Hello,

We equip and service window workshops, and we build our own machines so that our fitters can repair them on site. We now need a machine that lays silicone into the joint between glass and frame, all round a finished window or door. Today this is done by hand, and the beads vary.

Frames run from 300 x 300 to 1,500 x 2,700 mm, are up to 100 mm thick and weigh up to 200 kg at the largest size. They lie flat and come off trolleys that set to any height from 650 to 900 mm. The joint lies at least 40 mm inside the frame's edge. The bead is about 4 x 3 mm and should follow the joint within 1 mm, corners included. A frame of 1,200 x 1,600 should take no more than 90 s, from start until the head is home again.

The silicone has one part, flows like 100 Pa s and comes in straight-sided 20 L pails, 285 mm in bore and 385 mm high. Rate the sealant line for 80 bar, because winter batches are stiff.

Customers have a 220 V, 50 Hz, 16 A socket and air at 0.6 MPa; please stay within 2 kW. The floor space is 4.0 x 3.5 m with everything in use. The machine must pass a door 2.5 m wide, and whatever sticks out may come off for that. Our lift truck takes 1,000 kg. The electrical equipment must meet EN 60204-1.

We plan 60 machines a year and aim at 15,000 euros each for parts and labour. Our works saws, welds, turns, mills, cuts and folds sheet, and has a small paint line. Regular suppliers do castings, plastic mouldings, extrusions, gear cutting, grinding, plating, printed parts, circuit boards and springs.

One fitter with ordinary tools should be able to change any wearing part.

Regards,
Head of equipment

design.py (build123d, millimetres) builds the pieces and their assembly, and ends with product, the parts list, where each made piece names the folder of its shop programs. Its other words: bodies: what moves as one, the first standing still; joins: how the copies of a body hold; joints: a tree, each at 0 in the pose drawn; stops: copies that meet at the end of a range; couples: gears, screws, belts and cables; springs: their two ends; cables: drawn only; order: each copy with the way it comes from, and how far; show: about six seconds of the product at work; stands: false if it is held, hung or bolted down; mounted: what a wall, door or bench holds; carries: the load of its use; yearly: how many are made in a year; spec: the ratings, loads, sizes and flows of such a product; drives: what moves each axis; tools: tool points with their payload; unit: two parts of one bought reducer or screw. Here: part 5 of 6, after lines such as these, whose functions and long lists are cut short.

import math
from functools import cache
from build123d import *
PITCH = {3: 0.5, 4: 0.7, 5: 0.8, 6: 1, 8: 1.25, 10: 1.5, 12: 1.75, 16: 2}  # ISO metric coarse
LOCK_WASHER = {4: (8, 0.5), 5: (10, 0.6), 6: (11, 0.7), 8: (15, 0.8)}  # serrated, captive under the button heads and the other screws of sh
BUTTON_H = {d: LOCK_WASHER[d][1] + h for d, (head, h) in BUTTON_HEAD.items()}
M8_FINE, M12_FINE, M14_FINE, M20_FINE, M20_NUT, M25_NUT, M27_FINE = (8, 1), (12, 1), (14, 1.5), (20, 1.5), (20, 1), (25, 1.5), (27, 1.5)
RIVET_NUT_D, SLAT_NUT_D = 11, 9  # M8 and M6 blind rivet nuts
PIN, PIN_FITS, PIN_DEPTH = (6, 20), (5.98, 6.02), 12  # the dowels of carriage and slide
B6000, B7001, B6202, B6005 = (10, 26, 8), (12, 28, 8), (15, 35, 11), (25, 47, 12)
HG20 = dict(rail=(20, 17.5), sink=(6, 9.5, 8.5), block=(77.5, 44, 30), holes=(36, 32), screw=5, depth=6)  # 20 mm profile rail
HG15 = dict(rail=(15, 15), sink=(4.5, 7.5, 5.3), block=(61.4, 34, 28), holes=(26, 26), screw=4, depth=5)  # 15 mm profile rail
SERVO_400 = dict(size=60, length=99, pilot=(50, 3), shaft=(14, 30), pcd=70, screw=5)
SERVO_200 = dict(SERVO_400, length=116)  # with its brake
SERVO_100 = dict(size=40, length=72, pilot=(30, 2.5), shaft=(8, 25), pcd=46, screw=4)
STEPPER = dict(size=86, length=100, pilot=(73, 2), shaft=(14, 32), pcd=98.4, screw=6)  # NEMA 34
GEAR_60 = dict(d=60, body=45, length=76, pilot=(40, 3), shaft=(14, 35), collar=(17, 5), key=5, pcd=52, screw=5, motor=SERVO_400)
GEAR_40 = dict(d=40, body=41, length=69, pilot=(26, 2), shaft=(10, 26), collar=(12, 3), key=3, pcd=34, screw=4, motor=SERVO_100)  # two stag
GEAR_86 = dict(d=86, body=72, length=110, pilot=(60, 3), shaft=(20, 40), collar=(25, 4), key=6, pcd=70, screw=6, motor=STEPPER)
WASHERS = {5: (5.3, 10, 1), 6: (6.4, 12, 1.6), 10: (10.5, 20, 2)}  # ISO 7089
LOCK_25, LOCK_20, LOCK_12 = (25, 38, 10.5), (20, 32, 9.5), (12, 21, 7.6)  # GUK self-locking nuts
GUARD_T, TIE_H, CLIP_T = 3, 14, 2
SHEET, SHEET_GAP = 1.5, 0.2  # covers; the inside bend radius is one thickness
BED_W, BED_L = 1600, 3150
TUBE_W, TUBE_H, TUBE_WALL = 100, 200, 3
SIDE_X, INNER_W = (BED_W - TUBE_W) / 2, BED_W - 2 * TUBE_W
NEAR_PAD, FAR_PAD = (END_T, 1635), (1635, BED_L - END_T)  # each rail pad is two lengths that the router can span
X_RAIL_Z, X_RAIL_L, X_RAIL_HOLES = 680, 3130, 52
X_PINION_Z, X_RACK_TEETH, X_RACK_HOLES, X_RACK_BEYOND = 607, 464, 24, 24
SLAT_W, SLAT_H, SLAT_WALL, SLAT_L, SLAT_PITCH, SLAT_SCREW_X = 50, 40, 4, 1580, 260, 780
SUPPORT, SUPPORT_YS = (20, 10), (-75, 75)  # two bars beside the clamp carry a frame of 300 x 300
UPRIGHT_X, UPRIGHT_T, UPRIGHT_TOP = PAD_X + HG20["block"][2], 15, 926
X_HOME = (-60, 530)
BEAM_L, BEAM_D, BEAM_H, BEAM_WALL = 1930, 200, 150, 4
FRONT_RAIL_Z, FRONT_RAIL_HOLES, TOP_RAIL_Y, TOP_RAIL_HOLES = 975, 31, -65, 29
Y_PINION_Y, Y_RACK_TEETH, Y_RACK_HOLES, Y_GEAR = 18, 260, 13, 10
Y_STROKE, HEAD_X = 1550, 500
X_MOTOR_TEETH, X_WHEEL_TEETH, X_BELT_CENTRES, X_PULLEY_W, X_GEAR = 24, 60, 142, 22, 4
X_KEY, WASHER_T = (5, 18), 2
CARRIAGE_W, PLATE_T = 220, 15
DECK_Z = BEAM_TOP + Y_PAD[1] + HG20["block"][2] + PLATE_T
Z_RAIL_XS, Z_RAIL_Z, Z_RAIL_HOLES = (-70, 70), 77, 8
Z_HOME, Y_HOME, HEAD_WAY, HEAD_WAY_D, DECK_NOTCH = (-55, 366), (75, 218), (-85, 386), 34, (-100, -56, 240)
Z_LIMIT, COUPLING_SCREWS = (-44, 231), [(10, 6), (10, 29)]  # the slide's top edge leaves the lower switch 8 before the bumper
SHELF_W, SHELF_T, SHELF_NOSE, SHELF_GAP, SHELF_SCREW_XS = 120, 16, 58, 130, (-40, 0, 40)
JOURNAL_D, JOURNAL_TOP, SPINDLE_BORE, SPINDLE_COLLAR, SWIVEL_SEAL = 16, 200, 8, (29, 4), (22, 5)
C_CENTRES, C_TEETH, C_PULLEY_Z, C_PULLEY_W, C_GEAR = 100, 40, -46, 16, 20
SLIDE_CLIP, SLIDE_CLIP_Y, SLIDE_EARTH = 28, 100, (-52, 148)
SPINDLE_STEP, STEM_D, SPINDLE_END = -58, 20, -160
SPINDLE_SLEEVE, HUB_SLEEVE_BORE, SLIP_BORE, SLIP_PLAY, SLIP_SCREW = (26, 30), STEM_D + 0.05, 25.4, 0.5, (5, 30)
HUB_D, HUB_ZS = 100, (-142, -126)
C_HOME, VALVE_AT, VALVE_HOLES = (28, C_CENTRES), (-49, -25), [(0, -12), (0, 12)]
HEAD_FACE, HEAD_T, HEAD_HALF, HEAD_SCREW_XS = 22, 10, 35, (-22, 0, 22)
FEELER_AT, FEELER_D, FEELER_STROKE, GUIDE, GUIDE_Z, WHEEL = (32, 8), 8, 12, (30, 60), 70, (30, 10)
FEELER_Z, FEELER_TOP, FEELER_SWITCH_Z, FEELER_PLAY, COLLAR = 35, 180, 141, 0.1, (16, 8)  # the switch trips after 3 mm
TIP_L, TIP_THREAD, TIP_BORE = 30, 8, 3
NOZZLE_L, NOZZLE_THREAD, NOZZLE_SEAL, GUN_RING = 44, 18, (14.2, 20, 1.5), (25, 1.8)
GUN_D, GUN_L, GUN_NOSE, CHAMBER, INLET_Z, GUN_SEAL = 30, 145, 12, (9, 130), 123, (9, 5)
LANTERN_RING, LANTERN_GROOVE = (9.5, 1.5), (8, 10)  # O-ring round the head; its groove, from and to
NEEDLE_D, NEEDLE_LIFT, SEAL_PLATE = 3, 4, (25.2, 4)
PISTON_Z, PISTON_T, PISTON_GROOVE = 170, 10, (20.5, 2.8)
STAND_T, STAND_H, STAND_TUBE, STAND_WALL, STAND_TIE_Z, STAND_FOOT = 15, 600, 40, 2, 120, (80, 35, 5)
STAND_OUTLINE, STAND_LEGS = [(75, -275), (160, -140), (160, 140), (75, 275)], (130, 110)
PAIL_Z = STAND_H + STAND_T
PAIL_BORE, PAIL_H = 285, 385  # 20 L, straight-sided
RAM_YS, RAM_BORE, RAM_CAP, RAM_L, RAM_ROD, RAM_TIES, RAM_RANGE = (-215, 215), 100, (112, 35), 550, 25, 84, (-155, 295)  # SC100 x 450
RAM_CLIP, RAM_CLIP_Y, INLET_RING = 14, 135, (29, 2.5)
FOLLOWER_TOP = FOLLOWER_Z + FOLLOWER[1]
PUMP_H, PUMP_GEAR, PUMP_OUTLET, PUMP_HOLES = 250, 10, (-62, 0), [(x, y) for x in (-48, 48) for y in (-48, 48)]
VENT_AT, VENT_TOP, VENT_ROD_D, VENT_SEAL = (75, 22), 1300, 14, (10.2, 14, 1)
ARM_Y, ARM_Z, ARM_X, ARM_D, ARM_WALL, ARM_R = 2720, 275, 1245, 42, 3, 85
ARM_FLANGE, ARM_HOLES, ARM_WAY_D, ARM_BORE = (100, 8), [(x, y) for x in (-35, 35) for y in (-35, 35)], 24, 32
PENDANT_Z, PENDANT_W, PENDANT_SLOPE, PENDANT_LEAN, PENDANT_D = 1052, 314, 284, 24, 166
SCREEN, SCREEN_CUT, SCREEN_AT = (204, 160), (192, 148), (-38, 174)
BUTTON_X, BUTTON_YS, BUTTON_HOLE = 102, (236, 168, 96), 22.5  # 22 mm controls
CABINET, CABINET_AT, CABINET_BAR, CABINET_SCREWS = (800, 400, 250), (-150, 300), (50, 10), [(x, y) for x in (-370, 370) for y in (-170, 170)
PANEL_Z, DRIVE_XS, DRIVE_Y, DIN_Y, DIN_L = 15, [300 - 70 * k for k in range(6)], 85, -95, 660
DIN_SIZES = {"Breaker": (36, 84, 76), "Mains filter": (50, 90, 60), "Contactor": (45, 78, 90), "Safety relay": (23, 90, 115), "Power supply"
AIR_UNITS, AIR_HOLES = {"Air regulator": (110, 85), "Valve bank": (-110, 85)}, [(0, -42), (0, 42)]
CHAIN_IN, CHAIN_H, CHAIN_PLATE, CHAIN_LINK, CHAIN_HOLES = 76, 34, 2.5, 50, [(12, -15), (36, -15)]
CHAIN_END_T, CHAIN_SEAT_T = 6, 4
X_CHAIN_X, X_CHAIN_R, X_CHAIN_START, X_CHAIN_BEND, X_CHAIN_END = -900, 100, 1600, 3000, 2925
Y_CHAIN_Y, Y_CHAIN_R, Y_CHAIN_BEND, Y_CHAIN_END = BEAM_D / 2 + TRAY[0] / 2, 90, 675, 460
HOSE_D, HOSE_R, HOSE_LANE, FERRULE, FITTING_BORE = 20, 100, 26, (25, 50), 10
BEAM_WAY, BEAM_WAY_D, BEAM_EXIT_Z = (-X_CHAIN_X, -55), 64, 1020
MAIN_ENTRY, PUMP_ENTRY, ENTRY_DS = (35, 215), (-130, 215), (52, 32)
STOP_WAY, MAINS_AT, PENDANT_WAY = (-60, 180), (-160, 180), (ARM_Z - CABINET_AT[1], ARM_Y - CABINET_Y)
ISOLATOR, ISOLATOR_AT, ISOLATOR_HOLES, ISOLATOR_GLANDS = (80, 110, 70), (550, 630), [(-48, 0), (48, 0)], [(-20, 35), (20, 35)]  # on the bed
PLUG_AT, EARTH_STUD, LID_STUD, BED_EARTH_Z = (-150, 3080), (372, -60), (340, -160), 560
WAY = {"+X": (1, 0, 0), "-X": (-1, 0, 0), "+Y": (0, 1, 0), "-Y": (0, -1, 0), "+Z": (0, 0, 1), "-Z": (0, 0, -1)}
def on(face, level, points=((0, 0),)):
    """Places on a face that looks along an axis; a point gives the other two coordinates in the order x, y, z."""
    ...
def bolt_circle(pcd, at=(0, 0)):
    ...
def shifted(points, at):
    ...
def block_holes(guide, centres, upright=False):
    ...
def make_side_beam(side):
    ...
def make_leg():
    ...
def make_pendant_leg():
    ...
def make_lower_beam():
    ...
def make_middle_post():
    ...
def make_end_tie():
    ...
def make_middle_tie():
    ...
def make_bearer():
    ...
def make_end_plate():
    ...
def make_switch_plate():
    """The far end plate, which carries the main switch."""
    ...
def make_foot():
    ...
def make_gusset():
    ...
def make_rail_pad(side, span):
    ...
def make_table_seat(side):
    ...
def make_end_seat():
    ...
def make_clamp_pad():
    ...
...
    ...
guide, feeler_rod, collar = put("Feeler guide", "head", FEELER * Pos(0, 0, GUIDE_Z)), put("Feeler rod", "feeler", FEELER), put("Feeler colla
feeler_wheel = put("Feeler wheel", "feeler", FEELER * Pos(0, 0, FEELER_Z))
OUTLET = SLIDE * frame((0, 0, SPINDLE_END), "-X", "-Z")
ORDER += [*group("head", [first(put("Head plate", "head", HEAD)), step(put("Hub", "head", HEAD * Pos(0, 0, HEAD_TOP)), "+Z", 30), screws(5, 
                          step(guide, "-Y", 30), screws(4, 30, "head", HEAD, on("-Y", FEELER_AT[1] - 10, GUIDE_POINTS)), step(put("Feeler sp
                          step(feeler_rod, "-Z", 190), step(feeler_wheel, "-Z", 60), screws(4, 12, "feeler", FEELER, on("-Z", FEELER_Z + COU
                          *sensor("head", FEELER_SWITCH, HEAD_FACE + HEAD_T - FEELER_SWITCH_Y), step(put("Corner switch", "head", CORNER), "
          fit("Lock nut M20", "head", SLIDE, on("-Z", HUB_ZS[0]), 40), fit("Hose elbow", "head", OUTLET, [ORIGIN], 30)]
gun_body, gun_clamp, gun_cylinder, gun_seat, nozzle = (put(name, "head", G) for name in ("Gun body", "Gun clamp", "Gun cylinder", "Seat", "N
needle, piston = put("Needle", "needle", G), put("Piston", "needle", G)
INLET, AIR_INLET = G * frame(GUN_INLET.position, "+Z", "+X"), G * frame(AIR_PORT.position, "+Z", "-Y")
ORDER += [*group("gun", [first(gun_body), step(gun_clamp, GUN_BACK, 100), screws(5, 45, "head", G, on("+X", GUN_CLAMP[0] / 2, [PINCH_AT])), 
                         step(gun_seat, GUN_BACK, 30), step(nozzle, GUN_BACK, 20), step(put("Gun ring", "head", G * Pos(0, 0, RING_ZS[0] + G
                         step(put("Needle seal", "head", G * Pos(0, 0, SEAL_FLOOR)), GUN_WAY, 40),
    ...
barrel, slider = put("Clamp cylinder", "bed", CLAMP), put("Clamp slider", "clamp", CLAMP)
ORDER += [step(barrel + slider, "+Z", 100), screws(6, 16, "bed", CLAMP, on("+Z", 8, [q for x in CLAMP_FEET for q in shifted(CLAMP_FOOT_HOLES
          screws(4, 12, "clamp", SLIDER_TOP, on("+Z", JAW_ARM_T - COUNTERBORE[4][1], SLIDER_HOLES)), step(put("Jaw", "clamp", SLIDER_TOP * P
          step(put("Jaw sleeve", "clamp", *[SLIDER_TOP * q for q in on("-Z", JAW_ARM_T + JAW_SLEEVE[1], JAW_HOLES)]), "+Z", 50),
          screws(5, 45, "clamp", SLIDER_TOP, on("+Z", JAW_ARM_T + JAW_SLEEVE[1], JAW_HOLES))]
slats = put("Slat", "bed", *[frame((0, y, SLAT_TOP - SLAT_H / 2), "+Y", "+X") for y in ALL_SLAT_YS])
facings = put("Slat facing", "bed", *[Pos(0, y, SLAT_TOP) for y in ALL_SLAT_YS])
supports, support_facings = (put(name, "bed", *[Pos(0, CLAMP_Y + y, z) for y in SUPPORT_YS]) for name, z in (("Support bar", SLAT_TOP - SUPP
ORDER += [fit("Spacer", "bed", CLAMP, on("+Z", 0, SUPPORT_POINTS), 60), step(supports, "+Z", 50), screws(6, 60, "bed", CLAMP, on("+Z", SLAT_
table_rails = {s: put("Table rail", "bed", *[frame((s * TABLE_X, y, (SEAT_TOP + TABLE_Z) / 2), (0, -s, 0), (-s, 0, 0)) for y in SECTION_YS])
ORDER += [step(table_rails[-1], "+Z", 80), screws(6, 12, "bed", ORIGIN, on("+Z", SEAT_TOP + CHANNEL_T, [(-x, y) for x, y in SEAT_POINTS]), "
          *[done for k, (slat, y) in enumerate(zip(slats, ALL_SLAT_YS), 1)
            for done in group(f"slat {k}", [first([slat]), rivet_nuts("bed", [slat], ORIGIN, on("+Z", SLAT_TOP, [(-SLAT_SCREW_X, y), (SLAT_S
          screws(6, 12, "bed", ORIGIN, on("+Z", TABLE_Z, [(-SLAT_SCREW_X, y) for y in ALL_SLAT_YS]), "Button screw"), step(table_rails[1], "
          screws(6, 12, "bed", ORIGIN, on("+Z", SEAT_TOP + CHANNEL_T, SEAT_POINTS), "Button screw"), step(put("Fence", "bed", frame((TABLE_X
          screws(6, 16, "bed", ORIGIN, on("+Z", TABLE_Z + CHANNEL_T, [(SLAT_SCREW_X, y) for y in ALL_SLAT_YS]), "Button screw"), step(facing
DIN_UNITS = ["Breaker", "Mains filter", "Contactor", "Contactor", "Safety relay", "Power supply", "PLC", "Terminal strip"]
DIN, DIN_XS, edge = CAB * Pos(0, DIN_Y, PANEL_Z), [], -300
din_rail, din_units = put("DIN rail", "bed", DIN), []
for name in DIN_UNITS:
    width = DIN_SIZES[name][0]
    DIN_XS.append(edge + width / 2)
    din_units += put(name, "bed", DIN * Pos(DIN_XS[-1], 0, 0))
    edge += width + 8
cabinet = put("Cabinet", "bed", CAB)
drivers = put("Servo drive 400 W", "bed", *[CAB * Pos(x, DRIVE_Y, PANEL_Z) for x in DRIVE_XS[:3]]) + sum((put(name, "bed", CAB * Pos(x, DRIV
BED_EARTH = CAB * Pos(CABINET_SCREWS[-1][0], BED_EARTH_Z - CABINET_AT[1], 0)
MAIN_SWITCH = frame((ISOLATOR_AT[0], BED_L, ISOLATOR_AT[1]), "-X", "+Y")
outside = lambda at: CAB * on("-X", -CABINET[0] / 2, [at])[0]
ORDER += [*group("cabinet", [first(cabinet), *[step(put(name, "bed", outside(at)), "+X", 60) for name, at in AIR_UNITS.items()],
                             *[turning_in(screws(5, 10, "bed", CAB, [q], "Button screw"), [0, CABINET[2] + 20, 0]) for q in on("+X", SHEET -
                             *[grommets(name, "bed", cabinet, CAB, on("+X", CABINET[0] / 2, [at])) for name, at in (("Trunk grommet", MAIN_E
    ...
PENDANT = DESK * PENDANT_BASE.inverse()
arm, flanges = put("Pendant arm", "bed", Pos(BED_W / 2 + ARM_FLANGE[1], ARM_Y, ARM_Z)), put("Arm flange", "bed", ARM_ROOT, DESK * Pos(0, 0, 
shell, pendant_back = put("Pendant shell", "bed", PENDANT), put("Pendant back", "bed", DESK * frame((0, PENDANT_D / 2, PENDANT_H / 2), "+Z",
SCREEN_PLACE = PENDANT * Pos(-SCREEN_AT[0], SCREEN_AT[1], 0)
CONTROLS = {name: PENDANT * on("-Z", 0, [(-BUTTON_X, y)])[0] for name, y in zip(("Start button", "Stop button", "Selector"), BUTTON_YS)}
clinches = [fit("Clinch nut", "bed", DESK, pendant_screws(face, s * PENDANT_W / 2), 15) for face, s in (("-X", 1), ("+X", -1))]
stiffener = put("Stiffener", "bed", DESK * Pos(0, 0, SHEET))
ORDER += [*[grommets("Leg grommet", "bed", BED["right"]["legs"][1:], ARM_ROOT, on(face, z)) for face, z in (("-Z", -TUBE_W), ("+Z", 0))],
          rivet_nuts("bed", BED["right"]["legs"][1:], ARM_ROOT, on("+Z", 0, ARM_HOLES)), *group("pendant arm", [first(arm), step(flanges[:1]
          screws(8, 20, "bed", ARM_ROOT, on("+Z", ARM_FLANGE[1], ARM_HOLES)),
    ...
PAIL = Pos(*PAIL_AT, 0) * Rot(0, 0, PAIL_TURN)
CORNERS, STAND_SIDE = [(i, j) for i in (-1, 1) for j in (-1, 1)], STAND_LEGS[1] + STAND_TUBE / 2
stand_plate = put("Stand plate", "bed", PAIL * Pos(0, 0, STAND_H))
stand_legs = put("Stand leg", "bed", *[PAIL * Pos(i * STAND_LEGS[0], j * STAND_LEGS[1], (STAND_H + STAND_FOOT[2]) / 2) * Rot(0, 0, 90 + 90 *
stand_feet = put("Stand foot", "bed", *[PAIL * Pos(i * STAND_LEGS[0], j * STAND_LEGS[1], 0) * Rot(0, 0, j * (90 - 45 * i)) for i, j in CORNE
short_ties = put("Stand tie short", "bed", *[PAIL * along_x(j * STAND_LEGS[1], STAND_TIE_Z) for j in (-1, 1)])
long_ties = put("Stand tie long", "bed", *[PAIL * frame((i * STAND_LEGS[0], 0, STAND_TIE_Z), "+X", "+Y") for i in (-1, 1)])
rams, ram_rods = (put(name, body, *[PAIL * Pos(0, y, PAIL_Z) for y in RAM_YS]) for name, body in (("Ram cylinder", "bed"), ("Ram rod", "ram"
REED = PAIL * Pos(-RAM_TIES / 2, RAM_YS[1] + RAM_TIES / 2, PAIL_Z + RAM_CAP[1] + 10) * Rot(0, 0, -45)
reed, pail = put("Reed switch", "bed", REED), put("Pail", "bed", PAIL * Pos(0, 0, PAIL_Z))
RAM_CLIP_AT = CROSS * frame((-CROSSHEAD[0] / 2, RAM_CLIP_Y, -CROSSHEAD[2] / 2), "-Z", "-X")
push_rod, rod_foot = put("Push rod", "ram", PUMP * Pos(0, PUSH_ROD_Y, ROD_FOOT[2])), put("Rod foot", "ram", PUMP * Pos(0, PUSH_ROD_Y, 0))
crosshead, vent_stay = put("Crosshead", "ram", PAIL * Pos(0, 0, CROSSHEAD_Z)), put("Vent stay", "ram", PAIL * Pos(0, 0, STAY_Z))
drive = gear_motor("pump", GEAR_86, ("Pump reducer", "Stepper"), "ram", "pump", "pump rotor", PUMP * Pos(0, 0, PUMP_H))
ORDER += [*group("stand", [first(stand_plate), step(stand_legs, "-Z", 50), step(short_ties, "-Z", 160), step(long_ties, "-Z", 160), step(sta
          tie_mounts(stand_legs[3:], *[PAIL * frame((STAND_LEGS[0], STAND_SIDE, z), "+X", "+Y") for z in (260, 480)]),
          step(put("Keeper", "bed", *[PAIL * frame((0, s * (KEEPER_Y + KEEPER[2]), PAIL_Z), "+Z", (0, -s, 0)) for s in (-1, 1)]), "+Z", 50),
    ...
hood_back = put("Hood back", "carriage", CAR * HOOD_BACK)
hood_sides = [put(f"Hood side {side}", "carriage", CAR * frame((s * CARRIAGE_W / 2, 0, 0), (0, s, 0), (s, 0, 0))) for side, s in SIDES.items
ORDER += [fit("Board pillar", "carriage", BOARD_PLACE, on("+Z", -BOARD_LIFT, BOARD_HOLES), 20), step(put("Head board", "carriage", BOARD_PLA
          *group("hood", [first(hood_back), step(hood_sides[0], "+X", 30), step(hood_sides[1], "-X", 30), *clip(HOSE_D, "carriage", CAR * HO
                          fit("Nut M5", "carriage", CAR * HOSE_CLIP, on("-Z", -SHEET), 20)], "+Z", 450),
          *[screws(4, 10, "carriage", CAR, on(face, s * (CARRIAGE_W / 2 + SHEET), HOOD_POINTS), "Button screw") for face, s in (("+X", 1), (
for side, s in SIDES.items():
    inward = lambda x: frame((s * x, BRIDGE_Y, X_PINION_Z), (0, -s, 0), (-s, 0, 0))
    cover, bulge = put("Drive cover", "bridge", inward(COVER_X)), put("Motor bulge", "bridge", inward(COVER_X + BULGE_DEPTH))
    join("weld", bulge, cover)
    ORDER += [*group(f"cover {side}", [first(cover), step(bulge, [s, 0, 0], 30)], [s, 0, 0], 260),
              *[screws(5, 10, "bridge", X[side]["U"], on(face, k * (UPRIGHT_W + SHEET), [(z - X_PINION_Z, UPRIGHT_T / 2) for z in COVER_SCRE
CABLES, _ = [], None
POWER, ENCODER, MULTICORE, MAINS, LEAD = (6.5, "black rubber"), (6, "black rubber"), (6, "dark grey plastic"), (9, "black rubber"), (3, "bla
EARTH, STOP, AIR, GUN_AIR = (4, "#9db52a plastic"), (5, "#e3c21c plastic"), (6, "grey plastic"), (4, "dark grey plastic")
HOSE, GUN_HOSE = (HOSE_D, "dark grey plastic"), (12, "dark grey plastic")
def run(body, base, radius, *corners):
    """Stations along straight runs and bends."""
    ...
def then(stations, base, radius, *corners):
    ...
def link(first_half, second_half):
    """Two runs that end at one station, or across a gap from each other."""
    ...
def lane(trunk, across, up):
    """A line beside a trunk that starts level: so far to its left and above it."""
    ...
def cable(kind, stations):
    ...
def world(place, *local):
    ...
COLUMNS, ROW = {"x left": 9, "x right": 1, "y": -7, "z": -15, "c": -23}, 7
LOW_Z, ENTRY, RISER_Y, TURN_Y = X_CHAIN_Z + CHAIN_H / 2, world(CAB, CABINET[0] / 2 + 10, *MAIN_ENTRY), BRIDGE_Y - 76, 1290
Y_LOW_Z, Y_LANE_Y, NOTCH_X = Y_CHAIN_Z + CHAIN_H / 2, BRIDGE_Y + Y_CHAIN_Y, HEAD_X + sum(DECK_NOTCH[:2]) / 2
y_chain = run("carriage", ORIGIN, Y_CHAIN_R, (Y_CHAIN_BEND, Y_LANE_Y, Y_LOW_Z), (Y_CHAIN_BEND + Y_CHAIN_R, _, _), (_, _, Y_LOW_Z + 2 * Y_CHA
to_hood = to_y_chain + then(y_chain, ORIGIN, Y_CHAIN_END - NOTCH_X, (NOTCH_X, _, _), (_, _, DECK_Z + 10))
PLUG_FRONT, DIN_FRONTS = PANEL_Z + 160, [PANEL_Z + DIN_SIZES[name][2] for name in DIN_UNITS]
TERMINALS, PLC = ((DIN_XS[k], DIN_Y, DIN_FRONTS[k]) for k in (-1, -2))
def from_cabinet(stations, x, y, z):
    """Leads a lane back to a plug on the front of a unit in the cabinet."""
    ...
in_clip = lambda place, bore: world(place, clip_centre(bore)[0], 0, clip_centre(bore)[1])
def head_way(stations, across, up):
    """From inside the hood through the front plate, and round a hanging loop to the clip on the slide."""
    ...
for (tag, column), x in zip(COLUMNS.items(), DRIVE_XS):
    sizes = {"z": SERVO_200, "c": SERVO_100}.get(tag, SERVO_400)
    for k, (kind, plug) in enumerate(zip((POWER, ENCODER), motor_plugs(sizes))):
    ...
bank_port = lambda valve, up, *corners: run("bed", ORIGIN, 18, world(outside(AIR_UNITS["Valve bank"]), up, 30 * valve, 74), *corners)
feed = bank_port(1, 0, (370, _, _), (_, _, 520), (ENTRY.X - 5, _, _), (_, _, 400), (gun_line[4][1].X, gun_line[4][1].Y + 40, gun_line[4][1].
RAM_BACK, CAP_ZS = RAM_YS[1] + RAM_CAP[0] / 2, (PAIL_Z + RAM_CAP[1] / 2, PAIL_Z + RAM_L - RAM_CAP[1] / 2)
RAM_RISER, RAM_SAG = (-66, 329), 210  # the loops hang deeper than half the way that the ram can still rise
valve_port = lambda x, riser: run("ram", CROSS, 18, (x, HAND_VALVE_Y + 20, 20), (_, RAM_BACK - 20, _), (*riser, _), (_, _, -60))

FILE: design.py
# To the pail unit: stepper, its encoder, the empty-pail switch and the ram's air.
STAND_RISER, ARCH_Z = world(PAIL, STAND_LEGS[0], STAND_SIDE + TIE_H, PUMP_LINE_Z), STAND_H - 40
outward = lambda share: STAND_RISER + (world(PAIL, *RAM_RISER, PUMP_LINE_Z) - STAND_RISER) * share + Vector(0, 0, ARCH_Z - PUMP_LINE_Z)
to_stand = run("bed", ORIGIN, 50, world(CAB, CABINET[0] / 2 + 10, *PUMP_ENTRY), (-BED_W / 2 - TIE_H, _, _), (_, STAND_RISER.Y, _), STAND_RISER, (_, _, ARCH_Z), outward(0.22))
to_ram = then(to_stand, ORIGIN, 50, outward(0.45), (_, _, 280), (*tuple(outward(1))[:2], _), (_, _, 400)) + run("ram", PAIL, 50, (*RAM_RISER, 1100), (_, _, 1200))
for k, (kind, plug) in enumerate(zip((POWER, ENCODER), motor_plugs(STEPPER))):
    line = from_cabinet(lane(to_ram, 4 - 8 * k, 4), DRIVE_XS[-1] - 8 * k, MAIN_ENTRY[0], PLUG_FRONT)
    held, mouth = world(PAIL.inverse(), *in_clip(RAM_CLIP_AT, RAM_CLIP)) + Vector(0, 0, 7 * k - 3.5), world(PAIL.inverse() * DRIVES["pump"]["top"], *plug)
    cable(kind, then(line, PAIL, 20, (_, _, held.Z), (held.X, RAM_YS[1] + 20, _), (_, 105, _), (-58, 70 - 8 * k, _), (_, _, mouth.Z - 30 - 10 * k), (mouth.X, mouth.Y, _), mouth))
reed_line = then(from_cabinet(lane(to_stand, 4, -4), TERMINALS[0] + 20, *TERMINALS[1:]), PAIL, 10, (-50, RAM_BACK + 30, _), (_, _, STAND_H + 40))
cable(LEAD, then(reed_line, REED, 10, (_, _, 60), (-4, 10, _), (_, _, 26)))
ram_line = lane(to_ram, -4, -4)
feed = bank_port(-1, 0, (350, _, _), (_, _, 80), (ENTRY.X, 2960, _), (ram_line[4][1].X, _, _), (_, 2760, ram_line[4][1].Z), (_, 2700, _))
cable(AIR, link(feed + ram_line[4:], valve_port(-10, RAM_RISER)))

# Sealant, in two lengths that part at the union: pump, under the stand, X chain; then behind the beam, Y chain, over the hood to the swivel.
HOSE_X, HOSE_DROP, HOSE_ARCH = X_CHAIN_X - HOSE_LANE, (-125, 235), PAIL_Z + PAIL_H + 25 - RAM_RANGE[0]
outlet = run("ram", PAIL, 1.2 * HOSE_R, (*PUMP_OUTLET, FOLLOWER_TOP + 90 + FERRULE[1]), (_, _, HOSE_ARCH), (*HOSE_DROP, _), (_, _, 800))
foot_way = world(PAIL, 60, -330, LOW_Z)
under_stand = run("bed", ORIGIN, HOSE_R, world(PAIL, *HOSE_DROP, LOW_Z + HOSE_R + 20), (_, _, LOW_Z), foot_way, (HOSE_X, _, _), (_, X_CHAIN_START, _))
cable(HOSE, outlet + under_stand + run("bridge", ORIGIN, X_CHAIN_R, (HOSE_X, X_CHAIN_BEND, LOW_Z), (_, X_CHAIN_BEND + X_CHAIN_R, _), (_, _, LOW_Z + 2 * X_CHAIN_R), world(UNION, 0, -UNION_REACH, 0)))
behind_beam = run("bridge", ORIGIN, HOSE_R, world(UNION, UNION_REACH, 0, 0), world(UNION, UNION_REACH + HOSE_R + 10, 0, 0), (_, Y_LANE_Y + HOSE_LANE, _), (_, _, Y_LOW_Z), (0, _, _))
held = world(CAR.inverse(), *in_clip(CAR * HOSE_CLIP, HOSE_D))
up_the_hood = then(lane(y_chain, HOSE_LANE, 0), CAR, HOSE_R, (Y_CHAIN_END - HEAD_X - HOSE_R - 2, _, _), (_, _, 85), (held.X, held.Y, held.Z - 20), (_, _, held.Z + 20))
swivel_mouth = world(SWIVEL_INLET, SWIVEL_ELBOW[4], 0, SWIVEL_ELBOW[3])
arch = run("slide", ORIGIN, HOSE_R, swivel_mouth, (_, _, swivel_mouth.Z + HOSE_R + 5), swivel_mouth + (world(CAR, held.X, held.Y, 0) - Vector(swivel_mouth.X, swivel_mouth.Y, DECK_Z)) * 0.45 + Vector(0, 0, HOSE_R + 5))
cable(HOSE, link(behind_beam + up_the_hood, arch))
# A short DN6 hose leads from the spindle to the gun.
mouth = (HOSE_ELBOW[4], 0, HOSE_ELBOW[3])
corner = world(INLET, HOSE_ELBOW[4] + 48, 0, HOSE_ELBOW[3])
start = world(OUTLET, *mouth)
cable(GUN_HOSE, run("head", ORIGIN, 60, start, (corner.X + 55, _, _), (corner.X, _, start.Z - 42), corner, world(INLET, *mouth)))

# Cabinet and pendant.
wall = lambda at, out: world(outside(at), 0, 0, out)
din_front = lambda k, y=0: (DIN_XS[k], DIN_Y + y, DIN_FRONTS[k])
jumper = lambda kind, a, b, z: cable(kind, run("bed", CAB, 3.4 * kind[0], a, (_, _, z), (b[0], b[1], _), b))
supply_gland, load_gland = (world(MAIN_SWITCH, x, -ISOLATOR[1] / 2 - 20, z) for x, z in ISOLATOR_GLANDS)
cable(MAINS, run("bed", ORIGIN, 28, (*PLUG_AT, 27), (-50, _, _), (40, _, 4.5), (supply_gland.X, _, _), (_, supply_gland.Y, _), supply_gland))
to_breaker = run("bed", ORIGIN, 28, load_gland, (_, _, wall(MAINS_AT, 0).Z), (_, wall(MAINS_AT, 0).Y, _), wall(MAINS_AT, -20))
cable(MAINS, then(to_breaker, CAB, 28, (DIN_XS[0], _, _), (_, DIN_Y + 14, _), din_front(0, 14)))
for kind, a, b, y in ((POWER, 0, 1, -14), (POWER, 1, 2, 14), (POWER, 2, 3, -14), (POWER, 1, 5, 0), (LEAD, 4, 5, -16), (LEAD, 4, 3, 0), (LEAD, 4, 2, -6), (LEAD, 4, 6, 6), (LEAD, 5, 6, 16), (MULTICORE, 6, 7, -14)):
    jumper(kind, din_front(a, y), din_front(b, y), PANEL_Z + 142 + 12 * (b - a == 4))
# Protective earth from the terminals: to the cabinet, its lid, the bed and the slide, each on a stud or screw of its own.
jumper(EARTH, (DIN_XS[-1] + 45, *TERMINALS[1:]), (*EARTH_STUD, SHEET + 20), TERMINALS[2] + 20)
cable(EARTH, run("bed", CAB, 14, (DIN_XS[-1] + 45, DIN_Y - 14, TERMINALS[2]), (_, _, 130), (LID_STUD[0] - 140, LID_STUD[1], _), (_, _, 190), (*LID_STUD, _), (_, _, CABINET[2] - 14)))
earth_way = from_cabinet(run("bed", CAB, 14, (CABINET[0] / 2 + 10, MAIN_ENTRY[0] + 15, MAIN_ENTRY[1]), (CABINET[0] / 2 + 12, _, _)), TERMINALS[0] + 30, DIN_Y + 14, TERMINALS[2])
cable(EARTH, then(earth_way, BED_EARTH, 14, (60, _, _), (_, 0, _), (0, _, 40), (_, _, BUTTON_H[6])))
earth_line = from_cabinet(lane(to_hood, COLUMNS["c"], -ROW), TERMINALS[0] + 35, *TERMINALS[1:])
cable(EARTH, then(head_way(then(earth_line, CAR, 20, (_, _, 150)), ROW, -ROW), SLIDE, 14, (_, _, 50), (*SLIDE_EARTH, _), (_, _, BUTTON_H[5])))
for kind, source, y in ((POWER, din_front(3, 14), DRIVE_Y + 45), (ENCODER, din_front(6, 14), DRIVE_Y)):
    jumper(kind, source, (DRIVE_XS[-1] - 6, y, PLUG_FRONT), PLUG_FRONT + 24)
    for a, b in zip(DRIVE_XS, DRIVE_XS[1:]):
        jumper(kind, (a - 6, y, PLUG_FRONT), (b + 6, y, PLUG_FRONT), PLUG_FRONT + 24)
for at, y in zip(AIR_UNITS.values(), (8, -8)):
    cable(LEAD, run("bed", CAB, 10, (-CABINET[0] / 2, *at), (-325, _, _), (_, DIN_Y + y, 170), (PLC[0] - 60, _, _), (_, _, PLC[2])))
from_plc = run("bed", CAB, 28, (PLC[0], DIN_Y + 40, PENDANT_WAY[1]), (_, PENDANT_WAY[0], _), (PLC[0] - 100, _, _))
up_the_arm = then(from_plc, ORIGIN, ARM_R, (ARM_X, _, _), (_, _, PENDANT_Z + 10))
cable(MAINS, then(up_the_arm, ORIGIN, 28, (_, _, PENDANT_Z + 40), world(SCREEN_PLACE, 0, -10, 80), world(SCREEN_PLACE, 0, -10, 30)))
tails = {name: world(PENDANT.inverse() * place, 0, 0, -45) for name, place in CONTROLS.items()}
cable(LEAD, run("bed", PENDANT, 10, tails["Selector"], (_, _, 65), (-SCREEN_AT[0] - 60, SCREEN_AT[1] - 10, _), (_, _, 30)))

# Stop circuit: a cable of its own brings the stop button's two channels and the start button's reset to the safety relay, which also holds the dump valve open.
RELAY, BESIDE = DIN_UNITS.index("Safety relay"), ARM_Y + (MAINS[0] + STOP[0]) / 2 + 0.2
from_relay = run("bed", CAB, 17, din_front(RELAY, 18), (_, _, STOP_WAY[1] - 25), (DIN_XS[RELAY] - 50, *STOP_WAY), (-CABINET[0] / 2 - 50, _, _))
stop_line = then(then(from_relay, ORIGIN, 28, (400, _, _), (560, BESIDE, ARM_Z), (INNER_W / 2, _, _)), ORIGIN, ARM_R, (ARM_X, _, _), (_, _, PENDANT_Z + 10))
cable(STOP, then(stop_line, ORIGIN, 17, (_, _, PENDANT_Z + 35), world(CONTROLS["Stop button"], 0, 0, -75), world(CONTROLS["Stop button"], 0, 0, -45)))
cable(LEAD, run("bed", PENDANT, 10, tails["Start button"], (_, _, 60), (_, BUTTON_YS[1] + 7, _), (_, _, 45)))
cable(LEAD, run("bed", CAB, 10, din_front(RELAY, 12), (_, _, 195), (-340, _, _), (_, AIR_UNITS["Air regulator"][0] + 5, _), (_, _, AIR_UNITS["Air regulator"][1]), (-CABINET[0] / 2, _, _)))

# ================================================================ assembly
def copies(name, piece):
    return [place * piece for place in PLACES[name]]


if __name__ == "__main__":
    assembly = Compound(children=[
        *copies("Side beam right", make_side_beam(1)),  # Side beam right
        *copies("Side beam left", make_side_beam(-1)),  # Side beam left
        *copies("Leg", make_leg()),  # Leg
        *copies("Pendant leg", make_pendant_leg()),  # Pendant leg
        *copies("Lower beam", make_lower_beam()),  # Lower beam
        *copies("Middle post", make_middle_post()),  # Middle post
        *copies("End tie", make_end_tie()),  # End tie
        *copies("Middle tie", make_middle_tie()),  # Middle tie
        *copies("Bearer", make_bearer()),  # Bearer
        *copies("End plate", make_end_plate()),  # End plate
        *copies("Switch plate", make_switch_plate()),  # Switch plate
        *copies("Foot", make_foot()),  # Foot
        *copies("Gusset", make_gusset()),  # Gusset
        *copies("Rail pad right", make_rail_pad(1, NEAR_PAD)),  # Rail pad right
        *copies("Rail pad left", make_rail_pad(-1, NEAR_PAD)),  # Rail pad left
        *copies("Far rail pad right", make_rail_pad(1, FAR_PAD)),  # Far rail pad right
        *copies("Far rail pad left", make_rail_pad(-1, FAR_PAD)),  # Far rail pad left
        *copies("Table seat right", make_table_seat(1)),  # Table seat right
        *copies("Table seat left", make_table_seat(-1)),  # Table seat left
        *copies("Near end seat", make_end_seat()),  # Near end seat
        *copies("Far end seat", make_end_seat()),  # Far end seat
        *copies("Clamp pad", make_clamp_pad()),  # Clamp pad
        *copies("Cabinet bar", make_cabinet_bar()),  # Cabinet bar
        *copies("Tray arm", make_tray_arm()),  # Tray arm
        *copies("Tray", make_tray()),  # Tray
        *copies("Inner tray", make_inner_tray()),  # Inner tray
        *copies("Buffer bracket", make_buffer_bracket()),  # Buffer bracket
        *copies("Table rail", make_table_rail()),  # Table rail
        *copies("Fence", make_fence()),  # Fence
        *copies("Slat", make_slat()),  # Slat
        *copies("Support bar", make_support_bar()),  # Support bar
        *copies("Jaw arm", make_jaw_arm()),  # Jaw arm
        *copies("Jaw", make_jaw()),  # Jaw
        *copies("Jaw sleeve", make_jaw_sleeve()),  # Jaw sleeve
        *copies("Upright", make_upright()),  # Upright
        *copies("Upright post", make_upright_post()),  # Upright post
        *copies("Upright cap", make_upright_cap()),  # Upright cap
        *copies("Beam", make_beam()),  # Beam
        *copies("Beam foot", make_beam_foot()),  # Beam foot
        *copies("Beam cap", make_beam_cap()),  # Beam cap
        *copies("Front pad", make_y_pad(FRONT_RAIL_HOLES)),  # Front pad
        *copies("Top pad", make_y_pad(TOP_RAIL_HOLES)),  # Top pad
        *copies("Rack pad", make_rack_pad()),  # Rack pad
        *copies("Chain plate", make_chain_plate()),  # Chain plate
        *copies("Drive cover", make_drive_cover()),  # Drive cover
        *copies("Motor bulge", make_motor_bulge()),  # Motor bulge
        *copies("Wheel guard", make_wheel_guard()),  # Wheel guard
        *copies("Pinion shaft", make_pinion_shaft()),  # Pinion shaft
        *copies("Cartridge", make_cartridge()),  # Cartridge
        *copies("Bearing spacer", make_bearing_spacer()),  # Bearing spacer
        *copies("Spacer", make_spacer()),  # Spacer
        *copies("Motor plate", make_motor_plate()),  # Motor plate
        *copies("Y pinion", make_y_pinion()),  # Y pinion
        *copies("Pinion guard", make_pinion_guard()),  # Pinion guard
        *copies("Front plate", make_front_plate()),  # Front plate
        *copies("Deck", make_deck()),  # Deck
        *copies("Nut block", make_nut_block()),  # Nut block
        *copies("Motor mount", make_motor_mount()),  # Motor mount
        *copies("Retainer", make_retainer()),  # Retainer
        *copies("Hood back", make_hood_back()),  # Hood back
        *copies("Hood side right", make_hood_side(1)),  # Hood side right
        *copies("Hood side left", make_hood_side(-1)),  # Hood side left
        *copies("Head board", make_head_board()),  # Head board
        *copies("Slide plate", make_slide_plate()),  # Slide plate
        *copies("Upper shelf", make_upper_shelf()),  # Upper shelf
        *copies("Lower shelf", make_lower_shelf()),  # Lower shelf
        *copies("C motor plate", make_c_motor_plate()),  # C motor plate
        *copies("Belt guard right", make_belt_guard(1)),  # Belt guard right
        *copies("Belt guard left", make_belt_guard(-1)),  # Belt guard left
        *copies("Spindle housing", make_spindle_housing()),  # Spindle housing
        *copies("Spindle", make_spindle()),  # Spindle
        *copies("Spindle sleeve", make_spindle_sleeve()),  # Spindle sleeve
        *copies("Hub sleeve", make_hub_sleeve()),  # Hub sleeve
        *copies("Swivel cap", make_swivel_cap()),  # Swivel cap
        *copies("Swivel body", make_swivel_body()),  # Swivel body
        *copies("Hub", make_hub()),  # Hub
        *copies("Head plate", make_head_plate()),  # Head plate
        *copies("Gun clamp", make_gun_clamp()),  # Gun clamp
        *copies("Nozzle", make_nozzle()),  # Nozzle
        *copies("Seat", make_seat()),  # Seat
        *copies("Lantern", make_lantern()),  # Lantern
        *copies("Gun body", make_gun_body()),  # Gun body
        *copies("Seal plate", make_seal_plate()),  # Seal plate
        *copies("Gun cylinder", make_gun_cylinder()),  # Gun cylinder
        *copies("Needle", make_needle()),  # Needle
        *copies("Piston", make_piston()),  # Piston
        *copies("Gun spring", make_gun_spring()),  # Gun spring
        *copies("Feeler spring", make_feeler_spring()),  # Feeler spring
        *copies("Feeler guide", make_feeler_guide()),  # Feeler guide
        *copies("Feeler rod", make_feeler_rod()),  # Feeler rod
        *copies("Feeler wheel", make_feeler_wheel()),  # Feeler wheel
        *copies("Stand leg", make_stand_leg()),  # Stand leg
        *copies("Stand tie short", make_stand_tie(0)),  # Stand tie short
        *copies("Stand tie long", make_stand_tie(1)),  # Stand tie long
        *copies("Stand foot", make_stand_foot()),  # Stand foot
        *copies("Stand plate", make_stand_plate()),  # Stand plate
        *copies("Keeper", make_keeper()),  # Keeper
        *copies("Crosshead", make_crosshead()),  # Crosshead
        *copies("Push rod", make_push_rod()),  # Push rod
        *copies("Rod foot", make_rod_foot()),  # Rod foot
        *copies("Vent stay", make_vent_stay()),  # Vent stay
        *copies("Follower", make_follower()),  # Follower
        *copies("Vent rod", make_vent_rod()),  # Vent rod
        *copies("Pendant arm", make_pendant_arm()),  # Pendant arm
        *copies("Arm flange", make_arm_flange()),  # Arm flange
        *copies("Pendant shell", make_pendant_shell()),  # Pendant shell
        *copies("Stiffener", make_stiffener()),  # Stiffener
        *copies("Pendant back", make_pendant_back()),  # Pendant back
        *copies("Slat facing", make_facing(SLAT_W)),  # Slat facing
        *copies("Support facing", make_facing(SUPPORT[0])),  # Support facing
        *copies("X rail", make_rail(HG20, X_RAIL_HOLES, X_RAIL_L)),  # X rail
        *copies("Front rail", make_rail(HG20, FRONT_RAIL_HOLES, rail_length(FRONT_RAIL_HOLES))),  # Front rail
        *copies("Top rail", make_rail(HG20, TOP_RAIL_HOLES, rail_length(TOP_RAIL_HOLES))),  # Top rail
        *copies("Block 20", make_block(HG20)),  # Block 20
        *copies("Z rail", make_rail(HG15, Z_RAIL_HOLES, rail_length(Z_RAIL_HOLES))),  # Z rail
        *copies("Block 15", make_block(HG15)),  # Block 15
        *copies("X rack", make_rack(X_RACK_TEETH, X_RACK_HOLES)),  # X rack
        *copies("Y rack", make_rack(Y_RACK_TEETH, Y_RACK_HOLES)),  # Y rack
        *copies("Servo 400 W stator", make_stator(SERVO_400)),  # Servo 400 W stator
        *copies("Servo 400 W rotor", make_rotor(SERVO_400)),  # Servo 400 W rotor
        *copies("Servo 200 W stator", make_stator(SERVO_200)),  # Servo 200 W stator
        *copies("Servo 200 W rotor", make_rotor(SERVO_200)),  # Servo 200 W rotor
        *copies("Servo 100 W stator", make_stator(SERVO_100)),  # Servo 100 W stator
        *copies("Servo 100 W rotor", make_rotor(SERVO_100)),  # Servo 100 W rotor
        *copies("Stepper stator", make_stator(STEPPER)),  # Stepper stator
        *copies("Stepper rotor", make_rotor(STEPPER)),  # Stepper rotor
        *copies("X reducer case", make_gear_case(GEAR_60)),  # X reducer case
        *copies("X reducer output", make_gear_output(GEAR_60)),  # X reducer output
        *copies("X reducer input", make_gear_input(GEAR_60)),  # X reducer input
        *copies("Y reducer case", make_gear_case(GEAR_60)),  # Y reducer case
        *copies("Y reducer output", make_gear_output(GEAR_60)),  # Y reducer output
        *copies("Y reducer input", make_gear_input(GEAR_60)),  # Y reducer input
        *copies("C reducer case", make_gear_case(GEAR_40)),  # C reducer case
        *copies("C reducer output", make_gear_output(GEAR_40)),  # C reducer output
        *copies("C reducer input", make_gear_input(GEAR_40)),  # C reducer input
        *copies("Pump reducer case", make_gear_case(GEAR_86)),  # Pump reducer case
        *copies("Pump reducer output", make_gear_output(GEAR_86)),  # Pump reducer output
        *copies("Pump reducer input", make_gear_input(GEAR_86)),  # Pump reducer input
        *copies("X wheel", make_x_wheel()),  # X wheel
        *copies("X pulley", make_x_pulley()),  # X pulley
        *copies("Spindle pulley", make_spindle_pulley()),  # Spindle pulley
        *copies("C pulley", make_c_pulley()),  # C pulley
        *copies("X belt", make_belt(X_WHEEL_TEETH, X_MOTOR_TEETH, X_BELT_CENTRES, 15)),  # X belt
        *copies("C belt", make_belt(C_TEETH, C_TEETH, C_CENTRES, 9)),  # C belt
        *copies("Ball screw", make_ball_screw()),  # Ball screw
        *copies("Ball nut", make_ball_nut()),  # Ball nut
        *copies("Coupling", make_coupling()),  # Coupling
        *copies("Screw lock nut", make_slotted_nut(*LOCK_12)),  # Screw lock nut
        *copies("Lock nut M25", make_slotted_nut(*LOCK_25)),  # Lock nut M25
        *copies("Lock nut M20", make_slotted_nut(*LOCK_20)),  # Lock nut M20
        *copies("Bearing 6202 inner ring", make_inner_ring(B6202)),  # Bearing 6202 inner ring
        *copies("Bearing 6202 outer ring", make_outer_ring(B6202)),  # Bearing 6202 outer ring
        *copies("Bearing 6000 inner ring", make_inner_ring(B6000)),  # Bearing 6000 inner ring
        *copies("Bearing 6000 outer ring", make_outer_ring(B6000)),  # Bearing 6000 outer ring
        *copies("Bearing 6005 inner ring", make_inner_ring(B6005)),  # Bearing 6005 inner ring
        *copies("Bearing 6005 outer ring", make_outer_ring(B6005)),  # Bearing 6005 outer ring
        *copies("Bearing 7001 inner ring", make_inner_ring(B7001)),  # Bearing 7001 inner ring
        *copies("Bearing 7001 outer ring", make_outer_ring(B7001)),  # Bearing 7001 outer ring
        *copies("Key 5x18", make_key(*X_KEY)),  # Key 5x18
        *copies("Key 8x18", make_key(*PULLEY_KEY[:2])),  # Key 8x18
        *copies("Key 6x14", make_key(*HUB_KEY[:2])),  # Key 6x14
        *copies("End washer M5", make_ring(5.3, 20, WASHER_T)),  # End washer M5
        *copies("End washer M4", make_ring(4.3, 16, WASHER_T)),  # End washer M4
        *copies("Washer M5", make_ring(*WASHERS[5])),  # Washer M5
        *copies("Washer M6", make_ring(*WASHERS[6])),  # Washer M6
        *copies("Washer M10", make_ring(*WASHERS[10])),  # Washer M10
        *copies("Nozzle washer", make_ring(*NOZZLE_SEAL)),  # Nozzle washer
        *copies("Vent washer", make_ring(*VENT_SEAL)),  # Vent washer
        *copies("Dowel", make_ring(0, 8, 20)),  # Dowel
        *copies("Dowel 6", make_ring(0, *PIN)),  # Dowel 6
        *copies("Rivet nut M8", make_rivet_nut(8, RIVET_NUT_D)),  # Rivet nut M8
        *copies("Rivet nut M6", make_rivet_nut(6, SLAT_NUT_D)),  # Rivet nut M6
        *copies("Beam grommet", make_grommet(BEAM_WAY_D, BEAM_WALL)),  # Beam grommet
        *copies("Trunk grommet", make_grommet(ENTRY_DS[0], SHEET)),  # Trunk grommet
        *copies("Pump grommet", make_grommet(ENTRY_DS[1], SHEET)),  # Pump grommet

        *copies("Leg grommet", make_grommet(ARM_WAY_D, TUBE_WALL)),  # Leg grommet
        *copies("Head bush", make_grommet(HEAD_WAY_D, PLATE_T)),  # Head bush
        *copies("Clip 28", make_clip(SLIDE_CLIP)),  # Clip 28
        *copies("Clip 20", make_clip(HOSE_D)),  # Clip 20
        *copies("Clip 14", make_clip(RAM_CLIP)),  # Clip 14
        *copies("Tie mount", make_tie_mount()),  # Tie mount
        *copies("Clinch nut", make_clinch_nut()),  # Clinch nut
        *copies("Levelling screw", make_set_screw(16, 20)),  # Levelling screw
        *copies("Set screw", make_set_screw(*SLIP_SCREW)),  # Set screw
        *copies("Nut M20", make_nut(20, 30, 10)),  # Nut M20
        *copies("Nut M5", make_nut(5, 8, 4.7)),  # Nut M5
        *copies("Switch nut", make_nut(8, 13, 4)),  # Switch nut
        *copies("Panel nut", make_nut(22, 27, 5)),  # Panel nut
        *copies("Board pillar", make_pillar()),  # Board pillar
        *copies("Buffer", make_buffer()),  # Buffer
        *copies("Bumper", make_bumper()),  # Bumper
        *copies("Proximity switch", make_sensor()),  # Proximity switch
        *copies("Corner switch", make_corner_switch()),  # Corner switch
        *copies("Reed switch", make_reed_switch()),  # Reed switch
        *copies("Gun valve", make_gun_valve()),  # Gun valve
        *copies("Slip ring stator", make_slip_stator()),  # Slip ring stator
        *copies("Slip ring rotor", make_slip_rotor()),  # Slip ring rotor
        *copies("Swivel seal", make_ring(JOURNAL_D - 1, *SWIVEL_SEAL)),  # Swivel seal
        *copies("Needle seal", make_ring(NEEDLE_D - 0.8, *GUN_SEAL)),  # Needle seal
        *copies("Piston ring", make_o_ring(PISTON_GROOVE[0], 2)),  # Piston ring
        *copies("Gun ring", make_o_ring(*GUN_RING)),  # Gun ring
        *copies("Lantern ring", make_o_ring(*LANTERN_RING)),  # Lantern ring
        *copies("Inlet ring", make_o_ring(*INLET_RING)),  # Inlet ring
        *copies("Wiper", make_wiper()),  # Wiper
        *copies("Feeler collar", make_ring(FEELER_D, *COLLAR)),  # Feeler collar
        *copies("Pressure transmitter", make_transmitter()),  # Pressure transmitter
        *copies("Swivel hose end", make_elbow(*SWIVEL_ELBOW)),  # Swivel hose end
        *copies("Pump hose end", make_hose_end()),  # Pump hose end
        *copies("Hose union", make_hose_union()),  # Hose union
        *copies("Blow-off valve", make_blow_off_valve()),  # Blow-off valve
        *copies("Hose elbow", make_elbow(*HOSE_ELBOW)),  # Hose elbow
        *copies("Air elbow", make_elbow(*AIR_ELBOW)),  # Air elbow
        *copies("Clamp cylinder", make_clamp_barrel()),  # Clamp cylinder
        *copies("Clamp slider", make_clamp_slider()),  # Clamp slider
        *copies("Ram cylinder", make_ram_cylinder()),  # Ram cylinder
        *copies("Ram rod", make_ram_rod()),  # Ram rod
        *copies("Pail", make_pail()),  # Pail
        *copies("Pump case", make_pump_case()),  # Pump case
        *copies("Pump shaft", make_pump_shaft()),  # Pump shaft
        *copies("Hand valve", make_hand_valve()),  # Hand valve
        *copies("Vent knob", make_knob()),  # Vent knob
        *copies("Touch screen", make_screen()),  # Touch screen
        *copies("Screen clamp", make_screen_clamp()),  # Screen clamp
        *copies("Start button", make_control(24, 12)),  # Start button
        *copies("Stop button", make_control(40, 28)),  # Stop button
        *copies("Selector", make_control(24, 12, 12)),  # Selector
        *copies("Isolator", make_isolator()),  # Isolator
        *copies("Mains plug", make_mains_plug()),  # Mains plug
        *copies("Gland", make_gland()),  # Gland
        *copies("Cabinet", make_cabinet()),  # Cabinet
        *copies("Cabinet lid", make_cabinet_lid()),  # Cabinet lid
        *copies("Servo drive 400 W", make_drive(40, 150)),  # Servo drive 400 W
        *copies("Servo drive 200 W", make_drive(40, 150)),  # Servo drive 200 W
        *copies("Servo drive 100 W", make_drive(40, 150)),  # Servo drive 100 W
        *copies("Stepper driver", make_drive(56, 150)),  # Stepper driver
        *copies("DIN rail", make_din_rail()),  # DIN rail
        *copies("Breaker", make_din_unit(*DIN_SIZES["Breaker"])),  # Breaker
        *copies("Mains filter", make_din_unit(*DIN_SIZES["Mains filter"])),  # Mains filter
        *copies("Contactor", make_din_unit(*DIN_SIZES["Contactor"])),  # Contactor
        *copies("Safety relay", make_din_unit(*DIN_SIZES["Safety relay"])),  # Safety relay
        *copies("Power supply", make_din_unit(*DIN_SIZES["Power supply"])),  # Power supply
        *copies("PLC", make_din_unit(*DIN_SIZES["PLC"])),  # PLC
        *copies("Terminal strip", make_din_unit(*DIN_SIZES["Terminal strip"])),  # Terminal strip
        *copies("Air regulator", make_air_unit(True)),  # Air regulator
        *copies("Valve bank", make_air_unit(False)),  # Valve bank
        *copies("X chain run", make_chain_run(X_CHAIN_BEND - X_CHAIN_START)),  # X chain run
        *copies("X chain bend", make_chain_bend(X_CHAIN_R, X_CHAIN_BEND - X_CHAIN_END)),  # X chain bend
        *copies("Y chain run", make_chain_run(Y_CHAIN_BEND)),  # Y chain run
        *copies("Y chain bend", make_chain_bend(Y_CHAIN_R, Y_CHAIN_BEND - Y_CHAIN_END)),  # Y chain bend
        *copies("Button screw M4x8", make_button_screw(4, 8)),  # Button screw M4x8
        *copies("Button screw M4x10", make_button_screw(4, 10)),  # Button screw M4x10
        *copies("Button screw M5x8", make_button_screw(5, 8)),  # Button screw M5x8
        *copies("Button screw M5x10", make_button_screw(5, 10)),  # Button screw M5x10
        *copies("Button screw M6x8", make_button_screw(6, 8)),  # Button screw M6x8
        *copies("Button screw M6x10", make_button_screw(6, 10)),  # Button screw M6x10
        *copies("Button screw M6x12", make_button_screw(6, 12)),  # Button screw M6x12
        *copies("Button screw M6x16", make_button_screw(6, 16)),  # Button screw M6x16
        *copies("Button screw M8x12", make_button_screw(8, 12)),  # Button screw M8x12
        *copies("Lock screw M4x12", make_lock_screw(4, 12)),  # Lock screw M4x12
        *copies("Lock screw M5x12", make_lock_screw(5, 12)),  # Lock screw M5x12
        *copies("Lock screw M8x16", make_lock_screw(8, 16)),  # Lock screw M8x16
        *copies("Screw M3x6", make_screw(3, 6)),  # Screw M3x6
        *copies("Screw M4x12", make_screw(4, 12)),  # Screw M4x12
        *copies("Screw M4x16", make_screw(4, 16)),  # Screw M4x16
        *copies("Screw M4x20", make_screw(4, 20)),  # Screw M4x20
        *copies("Screw M4x25", make_screw(4, 25)),  # Screw M4x25
        *copies("Screw M4x30", make_screw(4, 30)),  # Screw M4x30
        *copies("Screw M5x12", make_screw(5, 12)),  # Screw M5x12
        *copies("Screw M5x16", make_screw(5, 16)),  # Screw M5x16
        *copies("Screw M5x20", make_screw(5, 20)),  # Screw M5x20
        *copies("Screw M5x45", make_screw(5, 45)),  # Screw M5x45
        *copies("Screw M6x16", make_screw(6, 16)),  # Screw M6x16
        *copies("Screw M6x20", make_screw(6, 20)),  # Screw M6x20
        *copies("Screw M6x25", make_screw(6, 25)),  # Screw M6x25
        *copies("Screw M6x45", make_screw(6, 45)),  # Screw M6x45
        *copies("Screw M6x60", make_screw(6, 60)),  # Screw M6x60
        *copies("Screw M6x70", make_screw(6, 70)),  # Screw M6x70
        *copies("Screw M8x20", make_screw(8, 20)),  # Screw M8x20
        *copies("Screw M8x25", make_screw(8, 25)),  # Screw M8x25
        *copies("Screw M10x16", make_screw(10, 16)),  # Screw M10x16
        *copies("Screw M10x25", make_screw(10, 25)),  # Screw M10x25
        *copies("Screw M10x30", make_screw(10, 30)),  # Screw M10x30
    ])

# ================================================================ product
S235, DC01, C45, FREE_CUTTING = "mild steel S235", "steel DC01", "steel C45", "free-cutting steel 11SMnPb30"
ALU, STAINLESS, BRASS, POM = "aluminium 6061-T6", "stainless steel 303", "brass C360", "acetal (POM)"
WHITE, BLUE, BLACK, DARK, ANODISED = "#dcdfdb paint", "#3a93cd paint", "black paint", "dark grey plastic", "#8d8f8a aluminium"
STEEL_DENSITY = 0.00785  # g/mm3
GUIDE_20, GUIDE_15 = "linear guide HGR20 with HGH20CA blocks", "linear guide HGR15 with HGH15CA blocks"
MOTOR_400, MOTOR_200 = "AC servo motor 230 V 400 W, 1.27 Nm, 17-bit encoder", "AC servo motor 230 V 200 W, 0.64 Nm, 17-bit encoder, 24 V brake"
MOTOR_100, MOTOR_PUMP = "AC servo motor 230 V 100 W, 0.32 Nm, 17-bit encoder", "stepper motor NEMA 34, 6 Nm, 6 A, with encoder"
X_REDUCER, Y_REDUCER, C_REDUCER, PUMP_REDUCER = (f"planetary reducer size {d}, {ratio}:1, clamp input" for d, ratio in ((60, X_GEAR), (60, Y_GEAR), (40, C_GEAR), (86, PUMP_GEAR)))
BALL_SCREW, SLIP_UNIT = "ball screw SFU1605 with nut, ends machined", "through-bore slip ring 25.4, 6 circuits 24 V, one air passage"
RODLESS, RAM, GEAR_PUMP = "guided rodless air cylinder 32 x 1225", "tie-rod air cylinder SC100 x 450", "gear metering pump 3 cm3 with drive neck and relief valve set to 80 bar"
X_CABLE_CHAIN, Y_CABLE_CHAIN = (f"energy chain 26 x 76, {size}, with a divider, steel end brackets with tie combs" for size in ("R100, 1.8 m", "R90, 1.2 m"))


def thread(male, size, start, end):
    d, pitch = size if isinstance(size, tuple) else (size, PITCH[size])
    start, end = ([0, 0, z] if isinstance(z, (int, float)) else z for z in (start, end))
    return {"male": male, "d": d, "pitch": pitch, "from": start, "to": end}


def threads(male, size, places, depth):
    return [thread(male, size, spot(q), spot(q, 0, 0, -depth)) for q in places]


def block_threads(guide):
    return threads(False, guide["screw"], on("+Z", guide["block"][2], block_holes(guide, [(0, 0)])), guide["depth"])


def case_threads(gear):
    return threads(False, gear["screw"], on("-Z", 0, bolt_circle(gear["pcd"])), 11) + threads(False, gear["motor"]["screw"], on("+Z", gear["length"], bolt_circle(gear["motor"]["pcd"])), 12)


def output_threads(gear):
    return threads(False, gear["screw"], on("-Z", -gear["shaft"][1]), 12)


def bend_threads(radius, reach):
    return threads(False, 6, on("+Z", 2 * radius + CHAIN_H, shifted(CHAIN_HOLES, (-reach, 0))), CHAIN_END_T)


def made(material, finish, **more):
    return {"material": material, "finish": finish, **more}


def bought(name, finish, grams, **more):
    return {"bought": name, "finish": finish, "grams": grams, **more}


def fastener(kind, d, length):
    if kind == "Screw":
        return {"bought": f"ISO4762 M{d}x{length}"}
    head, make = {"Button screw": ("button head", make_button_screw), "Lock screw": ("socket cap", make_lock_screw)}[kind]
    grams = round(make(d, length).volume * STEEL_DENSITY, 1)
    return bought(f"{head} screw M{d}x{length} with captive serrated lock washer, DIN 6900", "blackened steel", grams, threads=[thread(True, d, LOCK_WASHER[d][1] - length, 0)])


def joint(name, kind, on_body, moves, place, axis, limits=None, **more):
    return {"name": name, "type": kind, "on": on_body, "moves": moves, "at": spot(place), "axis": list(WAY[axis]) if isinstance(axis, str) else axis, **({"range": list(limits)} if limits else {}), **more}


def reduction(rotor, output, tag, ratio):
    return {"follows": rotor, "drive": output, "ratio": ratio, "between": DRIVES[tag]["input"] + DRIVES[tag]["output"], "unit": True}


def motor(tag):
    return DRIVES[tag]["stator"] + DRIVES[tag]["rotor"]


CONTROL_THREAD = [thread(True, (22, 1), 0, -16)]
PIECES = {
    "Side beam right": made(S235, WHITE),
    "Side beam left": made(S235, WHITE),
    "Leg": made(S235, WHITE),
    "Pendant leg": made(S235, WHITE),
    "Lower beam": made(S235, WHITE),
    "Middle post": made(S235, WHITE),
    "End tie": made(S235, WHITE),
    "Middle tie": made(S235, WHITE),
    "Bearer": made(S235, WHITE),
    "End plate": made(S235, WHITE),
    "Switch plate": made(S235, WHITE),
    "Foot": made(S235, WHITE),
    "Gusset": made(S235, WHITE),
    "Rail pad right": made(S235, WHITE),
    "Rail pad left": made(S235, WHITE),
    "Far rail pad right": made(S235, WHITE),
    "Far rail pad left": made(S235, WHITE),
    "Table seat right": made(S235, WHITE),
    "Table seat left": made(S235, WHITE),
    "Near end seat": made(S235, "#63696b paint", folder="end_seat"),
    "Far end seat": made(S235, WHITE, folder="end_seat"),
    "Clamp pad": made(S235, WHITE),
    "Cabinet bar": made(S235, WHITE),
    "Tray arm": made(S235, WHITE),
    "Tray": made(DC01, WHITE),
    "Inner tray": made(DC01, WHITE),
    "Buffer bracket": made(S235, "zinc steel"),
    "Table rail": made(DC01, BLUE),
    "Fence": made(DC01, BLUE),
    "Slat": made("aluminium 6063-T6", "#96502d paint"),
    "Support bar": made("aluminium 6063-T6", "aluminium"),
    "Jaw arm": made(ALU, ANODISED),
    "Jaw": made(POM, "white plastic"),
    "Jaw sleeve": made(STAINLESS, "stainless steel"),
    "Upright": made(S235, WHITE, threads=threads(False, M8_FINE, on("+Z", UPRIGHT_T, from_pinion([X_HOME])), UPRIGHT_T)),
    "Upright post": made(S235, WHITE),
    "Upright cap": made(S235, WHITE),
    "Beam": made(S235, WHITE),
    "Beam foot": made(S235, WHITE),
    "Beam cap": made(S235, WHITE),
    "Front pad": made(S235, WHITE),
    "Top pad": made(S235, WHITE),
    "Rack pad": made(S235, WHITE),
    "Chain plate": made(S235, "zinc steel"),
    "Drive cover": made(DC01, BLUE),
    "Motor bulge": made(DC01, BLUE),
    "Wheel guard": made(DC01, BLUE),
    "Pinion shaft": made(C45, "blackened steel"),
    "Cartridge": made(ALU, ANODISED),
    "Bearing spacer": made(FREE_CUTTING, "blackened steel"),
    "Spacer": made(ALU, ANODISED),
    "Motor plate": made(ALU, ANODISED),
    "Y pinion": made(C45, "blackened steel"),
    "Pinion guard": made("PA12", "grey plastic"),
    "Front plate": made(ALU, ANODISED, threads=threads(False, M8_FINE, on("+Y", 0, [Z_HOME, Z_LIMIT]), PLATE_T)),
    "Deck": made(ALU, ANODISED, threads=threads(False, M8_FINE, on("+Z", 0, [Y_HOME]), PLATE_T)),
    "Nut block": made(ALU, ANODISED),
    "Motor mount": made(ALU, ANODISED),
    "Retainer": made(ALU, ANODISED),
    "Hood back": made(DC01, BLUE),
    "Hood side right": made(DC01, BLUE),
    "Hood side left": made(DC01, BLUE),
    "Head board": made("FR4", "green plastic"),
    "Slide plate": made(ALU, ANODISED),
    "Upper shelf": made(ALU, ANODISED),
    "Lower shelf": made(ALU, ANODISED, threads=threads(False, M8_FINE, on("+Z", 0, [C_HOME]), SHELF_T)),
    "C motor plate": made(ALU, ANODISED),
    "Belt guard right": made("PA12", "grey plastic"),
    "Belt guard left": made("PA12", "grey plastic"),
    "Spindle housing": made(ALU, ANODISED),
    "Spindle": made(STAINLESS, "stainless steel", threads=[thread(True, M25_NUT, SPINDLE_STEP, C_PULLEY_Z + 1), thread(True, M20_NUT, SPINDLE_END, HUB_ZS[0] + 1)]),
    "Spindle sleeve": made(FREE_CUTTING, "blackened steel"),
    "Hub sleeve": made(FREE_CUTTING, "blackened steel"),
    "Swivel cap": made(ALU, ANODISED),
    "Swivel body": made(STAINLESS, "stainless steel"),
    "Hub": made(ALU, ANODISED),
    "Head plate": made(ALU, ANODISED, threads=threads(False, M8_FINE, on("-Y", HEAD_FACE, [(FEELER_AT[0], FEELER_SWITCH_Z)]), HEAD_T)),
    "Gun clamp": made(ALU, ANODISED),
    "Nozzle": made(STAINLESS, "stainless steel", threads=[thread(True, M8_FINE, TIP_L + TIP_THREAD, TIP_L + TIP_RELIEF[1])]),
    "Seat": made(STAINLESS, "stainless steel", threads=[thread(True, M14_FINE, SEAT_TOP_Z, NOZZLE_SHOULDER + SEAT_RELIEF[1]), thread(False, M8_FINE, TIP_L, TIP_L + TIP_THREAD + 1)]),
    "Lantern": made(BRASS, "brass"),
    "Gun body": made(BRASS, "brass", threads=[thread(False, M14_FINE, NOZZLE_L, SEAT_TOP_Z + 3), thread(True, M27_FINE, GUN_TOP, RING_ZS[1])]),
    "Seal plate": made(BRASS, "brass"),
    "Gun cylinder": made(BRASS, "brass", threads=[thread(False, M27_FINE, RING_ZS[1], GUN_TOP + 1)]),
    "Needle": made(STAINLESS, "stainless steel", threads=[thread(True, NEEDLE_D, SPRING_Z, PISTON_Z - 1)]),
    "Piston": made(ALU, "aluminium", threads=[thread(False, NEEDLE_D, PISTON_Z, SPRING_Z + 2)]),
    "Gun spring": made("spring steel", "steel"),
    "Feeler spring": made("spring steel", "steel"),
    "Feeler guide": made(POM, "grey plastic"),
